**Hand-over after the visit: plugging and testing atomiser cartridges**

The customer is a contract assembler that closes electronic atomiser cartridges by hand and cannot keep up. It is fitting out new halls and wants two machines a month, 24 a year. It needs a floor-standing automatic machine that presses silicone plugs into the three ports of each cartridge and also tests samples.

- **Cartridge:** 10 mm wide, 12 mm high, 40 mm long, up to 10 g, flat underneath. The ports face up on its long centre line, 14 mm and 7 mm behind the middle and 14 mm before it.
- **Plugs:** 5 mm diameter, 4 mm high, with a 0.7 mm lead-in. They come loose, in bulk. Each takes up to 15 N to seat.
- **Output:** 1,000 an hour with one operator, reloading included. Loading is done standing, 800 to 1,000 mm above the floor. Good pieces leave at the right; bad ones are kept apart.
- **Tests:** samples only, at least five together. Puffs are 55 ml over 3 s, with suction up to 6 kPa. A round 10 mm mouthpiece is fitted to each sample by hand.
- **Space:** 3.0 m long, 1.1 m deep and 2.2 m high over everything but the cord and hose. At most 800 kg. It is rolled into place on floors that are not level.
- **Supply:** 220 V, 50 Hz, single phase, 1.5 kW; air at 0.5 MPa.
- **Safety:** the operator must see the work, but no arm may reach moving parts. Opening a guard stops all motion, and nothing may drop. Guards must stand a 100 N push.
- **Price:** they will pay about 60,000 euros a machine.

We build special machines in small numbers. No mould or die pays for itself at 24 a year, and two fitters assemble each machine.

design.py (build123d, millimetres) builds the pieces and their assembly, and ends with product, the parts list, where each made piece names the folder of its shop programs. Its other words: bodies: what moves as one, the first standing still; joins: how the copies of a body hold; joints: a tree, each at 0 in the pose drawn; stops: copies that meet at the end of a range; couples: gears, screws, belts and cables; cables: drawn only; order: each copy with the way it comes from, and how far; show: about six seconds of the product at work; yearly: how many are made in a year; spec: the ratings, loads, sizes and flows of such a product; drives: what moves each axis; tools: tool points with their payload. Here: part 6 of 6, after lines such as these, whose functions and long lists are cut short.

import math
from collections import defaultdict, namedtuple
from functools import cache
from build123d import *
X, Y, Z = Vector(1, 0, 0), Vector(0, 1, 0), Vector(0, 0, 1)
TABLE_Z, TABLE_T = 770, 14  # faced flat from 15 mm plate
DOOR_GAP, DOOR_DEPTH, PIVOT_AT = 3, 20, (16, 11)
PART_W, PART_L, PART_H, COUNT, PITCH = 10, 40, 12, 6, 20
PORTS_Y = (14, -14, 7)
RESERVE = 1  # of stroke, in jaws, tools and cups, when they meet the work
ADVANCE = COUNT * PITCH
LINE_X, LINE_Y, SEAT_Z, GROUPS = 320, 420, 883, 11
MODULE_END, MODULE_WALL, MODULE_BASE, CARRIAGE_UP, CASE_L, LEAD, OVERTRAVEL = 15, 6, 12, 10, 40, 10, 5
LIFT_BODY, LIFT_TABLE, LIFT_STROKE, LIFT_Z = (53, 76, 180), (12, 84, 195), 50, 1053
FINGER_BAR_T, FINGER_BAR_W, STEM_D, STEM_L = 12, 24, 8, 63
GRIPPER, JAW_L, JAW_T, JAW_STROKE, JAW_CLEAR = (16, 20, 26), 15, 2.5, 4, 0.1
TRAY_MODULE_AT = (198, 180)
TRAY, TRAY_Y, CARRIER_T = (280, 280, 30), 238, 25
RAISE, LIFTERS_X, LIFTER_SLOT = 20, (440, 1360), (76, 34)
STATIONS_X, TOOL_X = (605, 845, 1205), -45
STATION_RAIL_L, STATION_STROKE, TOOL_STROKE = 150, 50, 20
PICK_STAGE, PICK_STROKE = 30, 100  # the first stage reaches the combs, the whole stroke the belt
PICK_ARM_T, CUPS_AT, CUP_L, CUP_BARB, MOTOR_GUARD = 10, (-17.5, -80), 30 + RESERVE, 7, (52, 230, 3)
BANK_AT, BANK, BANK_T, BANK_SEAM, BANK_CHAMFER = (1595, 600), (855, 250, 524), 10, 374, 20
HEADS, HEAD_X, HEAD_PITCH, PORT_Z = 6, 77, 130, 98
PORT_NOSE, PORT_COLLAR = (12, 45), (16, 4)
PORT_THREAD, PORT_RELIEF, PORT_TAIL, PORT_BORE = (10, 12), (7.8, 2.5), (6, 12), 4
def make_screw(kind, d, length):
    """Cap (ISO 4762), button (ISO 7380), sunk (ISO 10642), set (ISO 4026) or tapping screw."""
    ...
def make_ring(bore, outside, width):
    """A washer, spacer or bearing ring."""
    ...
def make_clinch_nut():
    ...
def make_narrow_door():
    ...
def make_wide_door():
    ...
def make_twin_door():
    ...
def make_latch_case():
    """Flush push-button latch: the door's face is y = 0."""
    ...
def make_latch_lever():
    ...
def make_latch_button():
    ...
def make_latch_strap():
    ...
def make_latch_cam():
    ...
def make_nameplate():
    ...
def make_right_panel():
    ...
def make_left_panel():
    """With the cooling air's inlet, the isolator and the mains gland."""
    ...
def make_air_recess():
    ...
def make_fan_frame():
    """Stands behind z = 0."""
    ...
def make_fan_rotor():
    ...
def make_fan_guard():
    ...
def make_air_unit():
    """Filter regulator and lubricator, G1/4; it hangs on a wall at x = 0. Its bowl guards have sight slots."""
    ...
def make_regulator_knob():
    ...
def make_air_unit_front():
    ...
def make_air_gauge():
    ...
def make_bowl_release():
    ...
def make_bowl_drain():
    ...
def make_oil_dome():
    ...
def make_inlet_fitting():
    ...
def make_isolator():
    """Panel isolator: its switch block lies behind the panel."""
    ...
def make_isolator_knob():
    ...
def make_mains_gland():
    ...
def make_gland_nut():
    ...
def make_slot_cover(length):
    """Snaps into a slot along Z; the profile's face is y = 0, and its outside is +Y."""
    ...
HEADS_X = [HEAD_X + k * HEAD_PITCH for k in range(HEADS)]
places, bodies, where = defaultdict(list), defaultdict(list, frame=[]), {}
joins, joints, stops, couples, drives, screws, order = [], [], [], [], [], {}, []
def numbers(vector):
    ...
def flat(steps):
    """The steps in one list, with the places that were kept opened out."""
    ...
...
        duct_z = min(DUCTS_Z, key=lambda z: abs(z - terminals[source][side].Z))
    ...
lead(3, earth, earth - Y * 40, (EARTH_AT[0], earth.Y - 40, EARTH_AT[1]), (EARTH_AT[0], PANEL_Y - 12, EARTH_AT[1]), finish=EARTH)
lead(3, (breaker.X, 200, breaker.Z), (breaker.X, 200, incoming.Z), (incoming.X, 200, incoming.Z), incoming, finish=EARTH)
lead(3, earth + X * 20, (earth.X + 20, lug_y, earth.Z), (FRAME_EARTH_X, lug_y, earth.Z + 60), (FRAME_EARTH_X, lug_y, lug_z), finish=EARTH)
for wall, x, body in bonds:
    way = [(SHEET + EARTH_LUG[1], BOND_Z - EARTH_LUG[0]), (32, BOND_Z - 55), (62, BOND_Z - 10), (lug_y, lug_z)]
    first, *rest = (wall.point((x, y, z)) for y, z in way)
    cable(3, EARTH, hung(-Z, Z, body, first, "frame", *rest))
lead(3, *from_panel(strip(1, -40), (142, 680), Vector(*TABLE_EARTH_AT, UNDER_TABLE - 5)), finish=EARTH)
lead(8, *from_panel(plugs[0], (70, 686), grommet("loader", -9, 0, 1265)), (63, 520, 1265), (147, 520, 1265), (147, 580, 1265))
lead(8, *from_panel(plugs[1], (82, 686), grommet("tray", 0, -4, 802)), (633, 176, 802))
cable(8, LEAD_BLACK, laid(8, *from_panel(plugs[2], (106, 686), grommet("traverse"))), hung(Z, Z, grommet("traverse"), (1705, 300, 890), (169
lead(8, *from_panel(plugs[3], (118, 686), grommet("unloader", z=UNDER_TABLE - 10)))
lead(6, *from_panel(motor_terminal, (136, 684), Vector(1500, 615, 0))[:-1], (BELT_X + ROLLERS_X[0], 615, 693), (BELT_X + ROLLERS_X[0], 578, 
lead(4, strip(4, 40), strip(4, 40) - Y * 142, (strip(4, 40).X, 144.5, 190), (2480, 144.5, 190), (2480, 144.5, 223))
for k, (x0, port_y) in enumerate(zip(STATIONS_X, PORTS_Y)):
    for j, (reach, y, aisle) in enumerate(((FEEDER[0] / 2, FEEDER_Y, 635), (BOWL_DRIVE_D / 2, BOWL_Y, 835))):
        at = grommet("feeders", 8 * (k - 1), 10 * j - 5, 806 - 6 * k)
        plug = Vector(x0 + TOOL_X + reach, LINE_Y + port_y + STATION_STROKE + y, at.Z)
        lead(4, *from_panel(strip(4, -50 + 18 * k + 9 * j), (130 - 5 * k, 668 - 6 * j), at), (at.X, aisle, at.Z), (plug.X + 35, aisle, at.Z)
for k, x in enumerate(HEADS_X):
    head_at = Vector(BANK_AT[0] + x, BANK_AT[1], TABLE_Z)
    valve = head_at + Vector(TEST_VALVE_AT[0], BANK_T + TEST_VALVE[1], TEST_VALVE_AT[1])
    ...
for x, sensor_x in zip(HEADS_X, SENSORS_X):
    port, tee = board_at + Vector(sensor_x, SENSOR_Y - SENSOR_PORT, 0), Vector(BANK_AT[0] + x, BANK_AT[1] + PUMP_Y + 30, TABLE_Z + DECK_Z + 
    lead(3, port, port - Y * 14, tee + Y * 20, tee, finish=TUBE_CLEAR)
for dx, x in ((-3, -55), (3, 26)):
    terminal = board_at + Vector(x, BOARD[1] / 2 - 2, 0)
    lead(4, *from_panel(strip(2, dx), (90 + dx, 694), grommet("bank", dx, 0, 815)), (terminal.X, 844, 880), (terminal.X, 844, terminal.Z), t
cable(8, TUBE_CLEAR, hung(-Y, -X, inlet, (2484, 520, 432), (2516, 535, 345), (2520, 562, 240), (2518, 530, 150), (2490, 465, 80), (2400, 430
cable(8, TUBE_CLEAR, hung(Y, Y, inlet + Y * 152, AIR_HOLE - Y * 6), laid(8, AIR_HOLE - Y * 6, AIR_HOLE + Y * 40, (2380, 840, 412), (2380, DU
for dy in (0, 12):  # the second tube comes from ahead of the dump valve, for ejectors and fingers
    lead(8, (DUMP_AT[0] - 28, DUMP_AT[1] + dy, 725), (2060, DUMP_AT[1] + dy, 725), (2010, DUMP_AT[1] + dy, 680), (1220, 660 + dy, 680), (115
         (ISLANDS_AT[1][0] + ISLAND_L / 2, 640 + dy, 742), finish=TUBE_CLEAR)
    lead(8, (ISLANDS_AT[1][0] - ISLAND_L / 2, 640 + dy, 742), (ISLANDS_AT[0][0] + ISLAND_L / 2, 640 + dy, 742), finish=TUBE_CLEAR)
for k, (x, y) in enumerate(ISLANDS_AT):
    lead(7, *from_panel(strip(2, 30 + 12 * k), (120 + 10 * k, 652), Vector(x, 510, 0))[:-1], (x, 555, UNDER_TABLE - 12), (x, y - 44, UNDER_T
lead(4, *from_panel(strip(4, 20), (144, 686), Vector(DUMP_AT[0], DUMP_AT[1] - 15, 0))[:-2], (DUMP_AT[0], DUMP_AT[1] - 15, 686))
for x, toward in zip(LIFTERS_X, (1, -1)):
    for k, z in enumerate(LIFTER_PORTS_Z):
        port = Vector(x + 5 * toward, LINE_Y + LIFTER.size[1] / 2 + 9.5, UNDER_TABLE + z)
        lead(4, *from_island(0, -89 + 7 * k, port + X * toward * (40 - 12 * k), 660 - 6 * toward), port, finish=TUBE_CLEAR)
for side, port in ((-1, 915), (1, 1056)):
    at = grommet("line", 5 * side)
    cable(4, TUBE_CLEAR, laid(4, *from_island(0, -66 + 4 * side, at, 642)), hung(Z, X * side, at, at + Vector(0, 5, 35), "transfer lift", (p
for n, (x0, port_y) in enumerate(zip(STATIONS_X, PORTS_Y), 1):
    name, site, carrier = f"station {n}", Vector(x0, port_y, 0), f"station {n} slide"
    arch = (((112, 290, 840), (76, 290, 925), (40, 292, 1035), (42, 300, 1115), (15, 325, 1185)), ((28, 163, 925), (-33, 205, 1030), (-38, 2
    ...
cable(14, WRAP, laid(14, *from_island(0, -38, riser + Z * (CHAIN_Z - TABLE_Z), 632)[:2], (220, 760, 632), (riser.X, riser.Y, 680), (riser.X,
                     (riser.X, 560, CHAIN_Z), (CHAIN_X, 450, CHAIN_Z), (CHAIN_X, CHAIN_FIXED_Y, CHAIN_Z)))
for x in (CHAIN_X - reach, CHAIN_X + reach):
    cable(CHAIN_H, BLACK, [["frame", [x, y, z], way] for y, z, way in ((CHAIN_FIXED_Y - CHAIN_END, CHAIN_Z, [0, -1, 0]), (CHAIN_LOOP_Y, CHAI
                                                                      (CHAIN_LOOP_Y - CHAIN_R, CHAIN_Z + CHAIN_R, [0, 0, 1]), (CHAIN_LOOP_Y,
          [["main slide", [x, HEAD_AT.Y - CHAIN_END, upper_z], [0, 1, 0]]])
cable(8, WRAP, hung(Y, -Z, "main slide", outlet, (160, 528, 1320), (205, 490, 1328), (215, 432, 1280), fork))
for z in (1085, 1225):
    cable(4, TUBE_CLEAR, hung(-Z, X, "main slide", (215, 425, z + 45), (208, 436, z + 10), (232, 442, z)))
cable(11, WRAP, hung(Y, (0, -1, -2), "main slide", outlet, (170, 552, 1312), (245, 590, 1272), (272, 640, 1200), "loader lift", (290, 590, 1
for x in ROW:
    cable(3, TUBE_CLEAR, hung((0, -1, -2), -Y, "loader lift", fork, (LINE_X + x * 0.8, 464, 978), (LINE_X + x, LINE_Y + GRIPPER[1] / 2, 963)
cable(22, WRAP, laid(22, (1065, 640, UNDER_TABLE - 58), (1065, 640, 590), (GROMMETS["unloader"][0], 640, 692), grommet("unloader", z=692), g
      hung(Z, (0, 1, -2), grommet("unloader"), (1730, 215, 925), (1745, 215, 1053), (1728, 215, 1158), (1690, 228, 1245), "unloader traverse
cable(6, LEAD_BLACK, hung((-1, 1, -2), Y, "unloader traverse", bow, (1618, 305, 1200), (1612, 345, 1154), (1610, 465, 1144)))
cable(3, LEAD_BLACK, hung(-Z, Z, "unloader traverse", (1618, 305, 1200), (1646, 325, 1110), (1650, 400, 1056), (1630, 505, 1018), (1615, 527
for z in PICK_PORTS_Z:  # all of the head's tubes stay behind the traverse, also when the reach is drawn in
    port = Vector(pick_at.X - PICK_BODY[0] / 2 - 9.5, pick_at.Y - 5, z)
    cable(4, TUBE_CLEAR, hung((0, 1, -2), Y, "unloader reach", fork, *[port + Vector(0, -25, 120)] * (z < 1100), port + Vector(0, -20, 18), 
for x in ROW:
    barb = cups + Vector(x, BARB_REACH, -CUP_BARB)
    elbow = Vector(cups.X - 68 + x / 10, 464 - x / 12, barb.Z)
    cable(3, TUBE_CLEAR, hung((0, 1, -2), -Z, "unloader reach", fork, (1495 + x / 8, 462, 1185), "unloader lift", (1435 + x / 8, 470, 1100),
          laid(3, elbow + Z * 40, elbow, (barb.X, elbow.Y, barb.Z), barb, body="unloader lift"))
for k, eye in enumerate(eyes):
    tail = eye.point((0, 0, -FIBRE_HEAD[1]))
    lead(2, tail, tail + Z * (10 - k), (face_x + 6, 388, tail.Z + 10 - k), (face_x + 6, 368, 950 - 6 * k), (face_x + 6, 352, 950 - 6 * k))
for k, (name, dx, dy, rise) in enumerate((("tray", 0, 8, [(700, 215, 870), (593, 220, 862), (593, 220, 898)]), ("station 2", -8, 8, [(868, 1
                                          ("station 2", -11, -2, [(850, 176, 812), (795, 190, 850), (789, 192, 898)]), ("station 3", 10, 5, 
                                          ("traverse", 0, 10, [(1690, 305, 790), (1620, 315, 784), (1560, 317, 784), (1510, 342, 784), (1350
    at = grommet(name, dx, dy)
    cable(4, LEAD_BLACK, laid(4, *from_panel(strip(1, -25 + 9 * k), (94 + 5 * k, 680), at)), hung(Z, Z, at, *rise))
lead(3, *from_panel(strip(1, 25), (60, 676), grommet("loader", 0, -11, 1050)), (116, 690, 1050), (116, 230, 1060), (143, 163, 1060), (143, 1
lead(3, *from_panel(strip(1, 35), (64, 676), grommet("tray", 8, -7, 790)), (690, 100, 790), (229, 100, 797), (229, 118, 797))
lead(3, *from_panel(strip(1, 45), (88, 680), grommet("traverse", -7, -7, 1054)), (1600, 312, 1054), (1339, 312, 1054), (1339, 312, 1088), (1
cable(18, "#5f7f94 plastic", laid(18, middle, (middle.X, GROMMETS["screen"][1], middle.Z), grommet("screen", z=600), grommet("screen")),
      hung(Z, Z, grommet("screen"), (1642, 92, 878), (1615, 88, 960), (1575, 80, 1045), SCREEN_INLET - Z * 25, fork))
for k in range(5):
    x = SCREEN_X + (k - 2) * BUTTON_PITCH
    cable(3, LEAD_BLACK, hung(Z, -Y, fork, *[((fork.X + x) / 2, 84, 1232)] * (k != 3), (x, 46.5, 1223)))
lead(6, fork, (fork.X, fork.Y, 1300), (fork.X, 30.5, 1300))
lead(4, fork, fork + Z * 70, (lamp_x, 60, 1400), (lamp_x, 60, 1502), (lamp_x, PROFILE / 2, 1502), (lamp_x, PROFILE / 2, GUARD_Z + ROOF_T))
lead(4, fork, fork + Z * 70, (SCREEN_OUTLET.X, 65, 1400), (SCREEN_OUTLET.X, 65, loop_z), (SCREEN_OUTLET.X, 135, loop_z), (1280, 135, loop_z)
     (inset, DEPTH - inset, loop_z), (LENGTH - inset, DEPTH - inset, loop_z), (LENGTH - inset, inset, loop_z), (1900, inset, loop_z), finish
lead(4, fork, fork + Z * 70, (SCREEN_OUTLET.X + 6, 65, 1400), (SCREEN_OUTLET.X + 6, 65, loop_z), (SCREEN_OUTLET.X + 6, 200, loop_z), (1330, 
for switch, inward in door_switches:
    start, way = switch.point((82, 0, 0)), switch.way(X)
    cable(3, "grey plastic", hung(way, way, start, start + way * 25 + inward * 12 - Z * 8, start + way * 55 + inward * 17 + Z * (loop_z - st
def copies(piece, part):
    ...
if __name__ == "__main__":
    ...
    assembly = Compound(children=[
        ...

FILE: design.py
        *copies("Slot cover 800", make_slot_cover(800)),  # Slot cover 800
        *copies("Slot cover 2420", make_slot_cover(2420)),  # Slot cover 2420
        *copies("Slot cover 820", make_slot_cover(820)),  # Slot cover 820
        *copies("Slot cover 120", make_slot_cover(120)),  # Slot cover 120
        *copies("Slot cover 720", make_slot_cover(720)),  # Slot cover 720
        *copies("Slot cover 395", make_slot_cover(395)),  # Slot cover 395
        *copies("Slot cover 133", make_slot_cover(133)),  # Slot cover 133
        *copies("Slot cover 390", make_slot_cover(390)),  # Slot cover 390
        *copies("Slot cover 400", make_slot_cover(400)),  # Slot cover 400
        *copies("Pivot washer", make_ring(5.3, 10, DOOR_GAP)),  # Pivot washer
        *copies("Narrow door", make_narrow_door()),  # Narrow door
        *copies("Clinch nut", make_clinch_nut()),  # Clinch nut
        *copies("Latch case", make_latch_case()),  # Latch case
        *copies("Latch lever", make_latch_lever()),  # Latch lever
        *copies("Latch button", make_latch_button()),  # Latch button
        *copies("Latch strap", make_latch_strap()),  # Latch strap
        *copies("Latch cam", make_latch_cam()),  # Latch cam
        *copies("Wide door", make_wide_door()),  # Wide door
        *copies("Twin door", make_twin_door()),  # Twin door
        *copies("Nameplate", make_nameplate()),  # Nameplate
        *copies("Right panel", make_right_panel()),  # Right panel
        *copies("Air recess", make_air_recess()),  # Air recess
        *copies("Fan frame", make_fan_frame()),  # Fan frame
        *copies("Fan rotor", make_fan_rotor()),  # Fan rotor
        *copies("Fan guard", make_fan_guard()),  # Fan guard
        *copies("Air unit", make_air_unit()),  # Air unit
        *copies("Regulator knob", make_regulator_knob()),  # Regulator knob
        *copies("Air unit front", make_air_unit_front()),  # Air unit front
        *copies("Air gauge", make_air_gauge()),  # Air gauge
        *copies("Bowl release", make_bowl_release()),  # Bowl release
        *copies("Bowl drain", make_bowl_drain()),  # Bowl drain
        *copies("Oil dome", make_oil_dome()),  # Oil dome
        *copies("Inlet fitting", make_inlet_fitting()),  # Inlet fitting
        *copies("Left panel", make_left_panel()),  # Left panel
        *copies("Isolator", make_isolator()),  # Isolator
        *copies("Isolator knob", make_isolator_knob()),  # Isolator knob
        *copies("Mains gland", make_mains_gland()),  # Mains gland
        *copies("Gland nut", make_gland_nut()),  # Gland nut
        *copies("Button screw M3x8", make_screw("Button", 3, 8)),  # Button screw M3x8
        *copies("Button screw M3x20", make_screw("Button", 3, 20)),  # Button screw M3x20
        *copies("Button screw M4x6", make_screw("Button", 4, 6)),  # Button screw M4x6
        *copies("Button screw M4x8", make_screw("Button", 4, 8)),  # Button screw M4x8
        *copies("Button screw M4x10", make_screw("Button", 4, 10)),  # Button screw M4x10
        *copies("Button screw M4x12", make_screw("Button", 4, 12)),  # Button screw M4x12
        *copies("Button screw M4x20", make_screw("Button", 4, 20)),  # Button screw M4x20
        *copies("Button screw M4x35", make_screw("Button", 4, 35)),  # Button screw M4x35
        *copies("Button screw M5x10", make_screw("Button", 5, 10)),  # Button screw M5x10
        *copies("Button screw M5x12", make_screw("Button", 5, 12)),  # Button screw M5x12
        *copies("Button screw M5x16", make_screw("Button", 5, 16)),  # Button screw M5x16
        *copies("Button screw M5x20", make_screw("Button", 5, 20)),  # Button screw M5x20
        *copies("Button screw M6x45", make_screw("Button", 6, 45)),  # Button screw M6x45
        *copies("Button screw M8x16", make_screw("Button", 8, 16)),  # Button screw M8x16
        *copies("Button screw M8x20", make_screw("Button", 8, 20)),  # Button screw M8x20
        *copies("Cap screw M3x10", make_screw("Cap", 3, 10)),  # Cap screw M3x10
        *copies("Cap screw M3x16", make_screw("Cap", 3, 16)),  # Cap screw M3x16
        *copies("Cap screw M3x20", make_screw("Cap", 3, 20)),  # Cap screw M3x20
        *copies("Cap screw M3x30", make_screw("Cap", 3, 30)),  # Cap screw M3x30
        *copies("Cap screw M4x12", make_screw("Cap", 4, 12)),  # Cap screw M4x12
        *copies("Cap screw M4x16", make_screw("Cap", 4, 16)),  # Cap screw M4x16
        *copies("Cap screw M4x20", make_screw("Cap", 4, 20)),  # Cap screw M4x20
        *copies("Cap screw M4x25", make_screw("Cap", 4, 25)),  # Cap screw M4x25
        *copies("Cap screw M4x40", make_screw("Cap", 4, 40)),  # Cap screw M4x40
        *copies("Cap screw M4x80", make_screw("Cap", 4, 80)),  # Cap screw M4x80
        *copies("Cap screw M5x12", make_screw("Cap", 5, 12)),  # Cap screw M5x12
        *copies("Cap screw M5x16", make_screw("Cap", 5, 16)),  # Cap screw M5x16
        *copies("Cap screw M5x20", make_screw("Cap", 5, 20)),  # Cap screw M5x20
        *copies("Cap screw M5x25", make_screw("Cap", 5, 25)),  # Cap screw M5x25
        *copies("Cap screw M5x30", make_screw("Cap", 5, 30)),  # Cap screw M5x30
        *copies("Cap screw M5x35", make_screw("Cap", 5, 35)),  # Cap screw M5x35
        *copies("Cap screw M5x50", make_screw("Cap", 5, 50)),  # Cap screw M5x50
        *copies("Cap screw M6x12", make_screw("Cap", 6, 12)),  # Cap screw M6x12
        *copies("Cap screw M6x25", make_screw("Cap", 6, 25)),  # Cap screw M6x25
        *copies("Cap screw M6x30", make_screw("Cap", 6, 30)),  # Cap screw M6x30
        *copies("Cap screw M6x35", make_screw("Cap", 6, 35)),  # Cap screw M6x35
        *copies("Cap screw M8x25", make_screw("Cap", 8, 25)),  # Cap screw M8x25
        *copies("Cap screw M8x30", make_screw("Cap", 8, 30)),  # Cap screw M8x30
        *copies("Cap screw M8x40", make_screw("Cap", 8, 40)),  # Cap screw M8x40
        *copies("Cap screw M8x45", make_screw("Cap", 8, 45)),  # Cap screw M8x45
        *copies("Set screw M4x6", make_screw("Set", 4, 6)),  # Set screw M4x6
        *copies("Sunk screw M3x8", make_screw("Sunk", 3, 8)),  # Sunk screw M3x8
        *copies("Sunk screw M4x16", make_screw("Sunk", 4, 16)),  # Sunk screw M4x16
        *copies("Sunk screw M5x10", make_screw("Sunk", 5, 10)),  # Sunk screw M5x10
        *copies("Sunk screw M5x12", make_screw("Sunk", 5, 12)),  # Sunk screw M5x12
        *copies("Sunk screw M5x20", make_screw("Sunk", 5, 20)),  # Sunk screw M5x20
        *copies("Sunk screw M5x25", make_screw("Sunk", 5, 25)),  # Sunk screw M5x25
        *copies("Sunk screw M8x30", make_screw("Sunk", 8, 30)),  # Sunk screw M8x30
        *copies("Sunk screw M8x35", make_screw("Sunk", 8, 35)),  # Sunk screw M8x35
        *copies("Sunk screw M10x25", make_screw("Sunk", 10, 25)),  # Sunk screw M10x25
        *copies("Tapping screw 4.2x9.5", make_screw("Tapping", 4.2, 9.5)),  # Tapping screw 4.2x9.5
    ])


def pose(**groups):
    """Joint values by group: fingers, station slides and lifts, and pumps move together."""
    names = {"fingers": [f"finger {k}" for k in range(1, COUNT + 1)], "slides": [f"station {k} slide" for k in (1, 2, 3)], "lifts": [f"station {k} lift" for k in (1, 2, 3)],
             "pumps": [f"pump {k}" for k in range(1, HEADS + 1)]}
    return {joint: value for group, value in groups.items() for joint in names.get(group, [group.replace("_", " ")])}


# One cycle: the loader fetches six cartridges, the stations fetch and fit their plugs, the beam steps on, the unloader lays six on the belt.
# On its way it passes over the reject tray, where a cup lets go if a fibre head has found its cartridge wrong.
TRAY_MIDDLE, LAST_GROUP_X = LINE_X - TRAY_MODULE_AT[0] - SMALL.at, LINE_X + (GROUPS - 1) * ADVANCE
OVER_REJECTS = pose(unloader_traverse=SMALL.range[0] + OVERTRAVEL, unloader_reach=REACH.range[0] + OVERTRAVEL)
CYCLE = [(0.2, None),
         (0.9, pose(main_slide=TRAY_Y - LINE_Y, tray_slide=TRAY_MIDDLE + ADVANCE / 2, slides=STATION_STROKE,
                    unloader_traverse=LAST_GROUP_X - cups.X, unloader_reach=LINE_Y - cups.Y, pumps=16, belt_motor=150, fan=720)),
         (0.5, pose(loader_lift=-LIFT_STROKE, lifts=RESERVE - TOOL_STROKE, unloader_lift=-PICK_STAGE, pumps=25, belt_motor=240, fan=1080)),
         (0.3, pose(fingers=JAW_STROKE - RESERVE, pumps=30, belt_motor=290, fan=1300)),
         (0.5, pose(loader_lift=0, lifts=0, unloader_lift=0, transfer_lift=RAISE, pumps=39, belt_motor=380, fan=1660)),
         (0.8, pose(main_slide=0, slides=0, transfer_advance=ADVANCE, pumps=54, belt_motor=520, fan=2250) | OVER_REJECTS),
         (0.6, pose(transfer_lift=0, tray_slide=TRAY_MIDDLE - ADVANCE / 2, pumps=43, belt_motor=630, fan=2700) | OVER_BELT),
         (0.6, pose(loader_lift=-LIFT_STROKE, lifts=RESERVE - TOOL_STROKE, unloader_lift=-PICK_STROKE, pumps=32, belt_motor=740, fan=3130)),
         (0.3, pose(fingers=0, pumps=26, belt_motor=790, fan=3350)),
         (0.6, pose(loader_lift=0, lifts=0, unloader_lift=0, transfer_advance=0, pumps=15, belt_motor=900, fan=3780)),
         (0.8, pose(unloader_traverse=0, unloader_reach=0, tray_slide=0, pumps=0, belt_motor=1040, fan=4340))]

product = {
    "name": "In-line cartridge assembly and testing machine",
    "yearly": 24,
    "pieces": pieces,
    "bodies": dict(bodies),
    "joins": joins,
    "joints": joints,
    "stops": stops,
    "couples": couples,
    "drives": drives,
    "tools": [{"on": finger_bar, "at": [LINE_X, LINE_Y, LIFT_Z - FINGER_BAR_T - STEM_L - GRIPPER[2] - JAW_L], "payload_kg": 1.9},  # 3 kg with the head
              *({"on": carrier, "at": [x + TOOL_X, LINE_Y + y, SEAT_Z + PART_H + TOOL_STROKE - RESERVE], "payload_kg": 0.1} for carrier, x, y in zip(tool_bars, STATIONS_X, PORTS_Y)),
              {"on": pick_arm, "at": numbers(cups - Z * CUP_L), "payload_kg": 0.3}],
    "cables": cables,
    "order": flat(order),
    "show": [{"move": move, "seconds": seconds} if move else {"light": True, "seconds": seconds} for seconds, move in CYCLE],
    "spec": {"grams": 715_000,
             "volts": 220, "watts": 1500,
             "flows": [{"of": "air", "bar": 0.06, "bore": 3, "in": [BANK_AT[0] + x, BANK_AT[1] - PORT_NOSE[1] - 20, TABLE_Z + PORT_Z],
                        "out": [BANK_AT[0] + x, BANK_AT[1] + PORT_THREAD[1] + PORT_TAIL[1] - 2, TABLE_Z + PORT_Z]} for x in HEADS_X]},
}
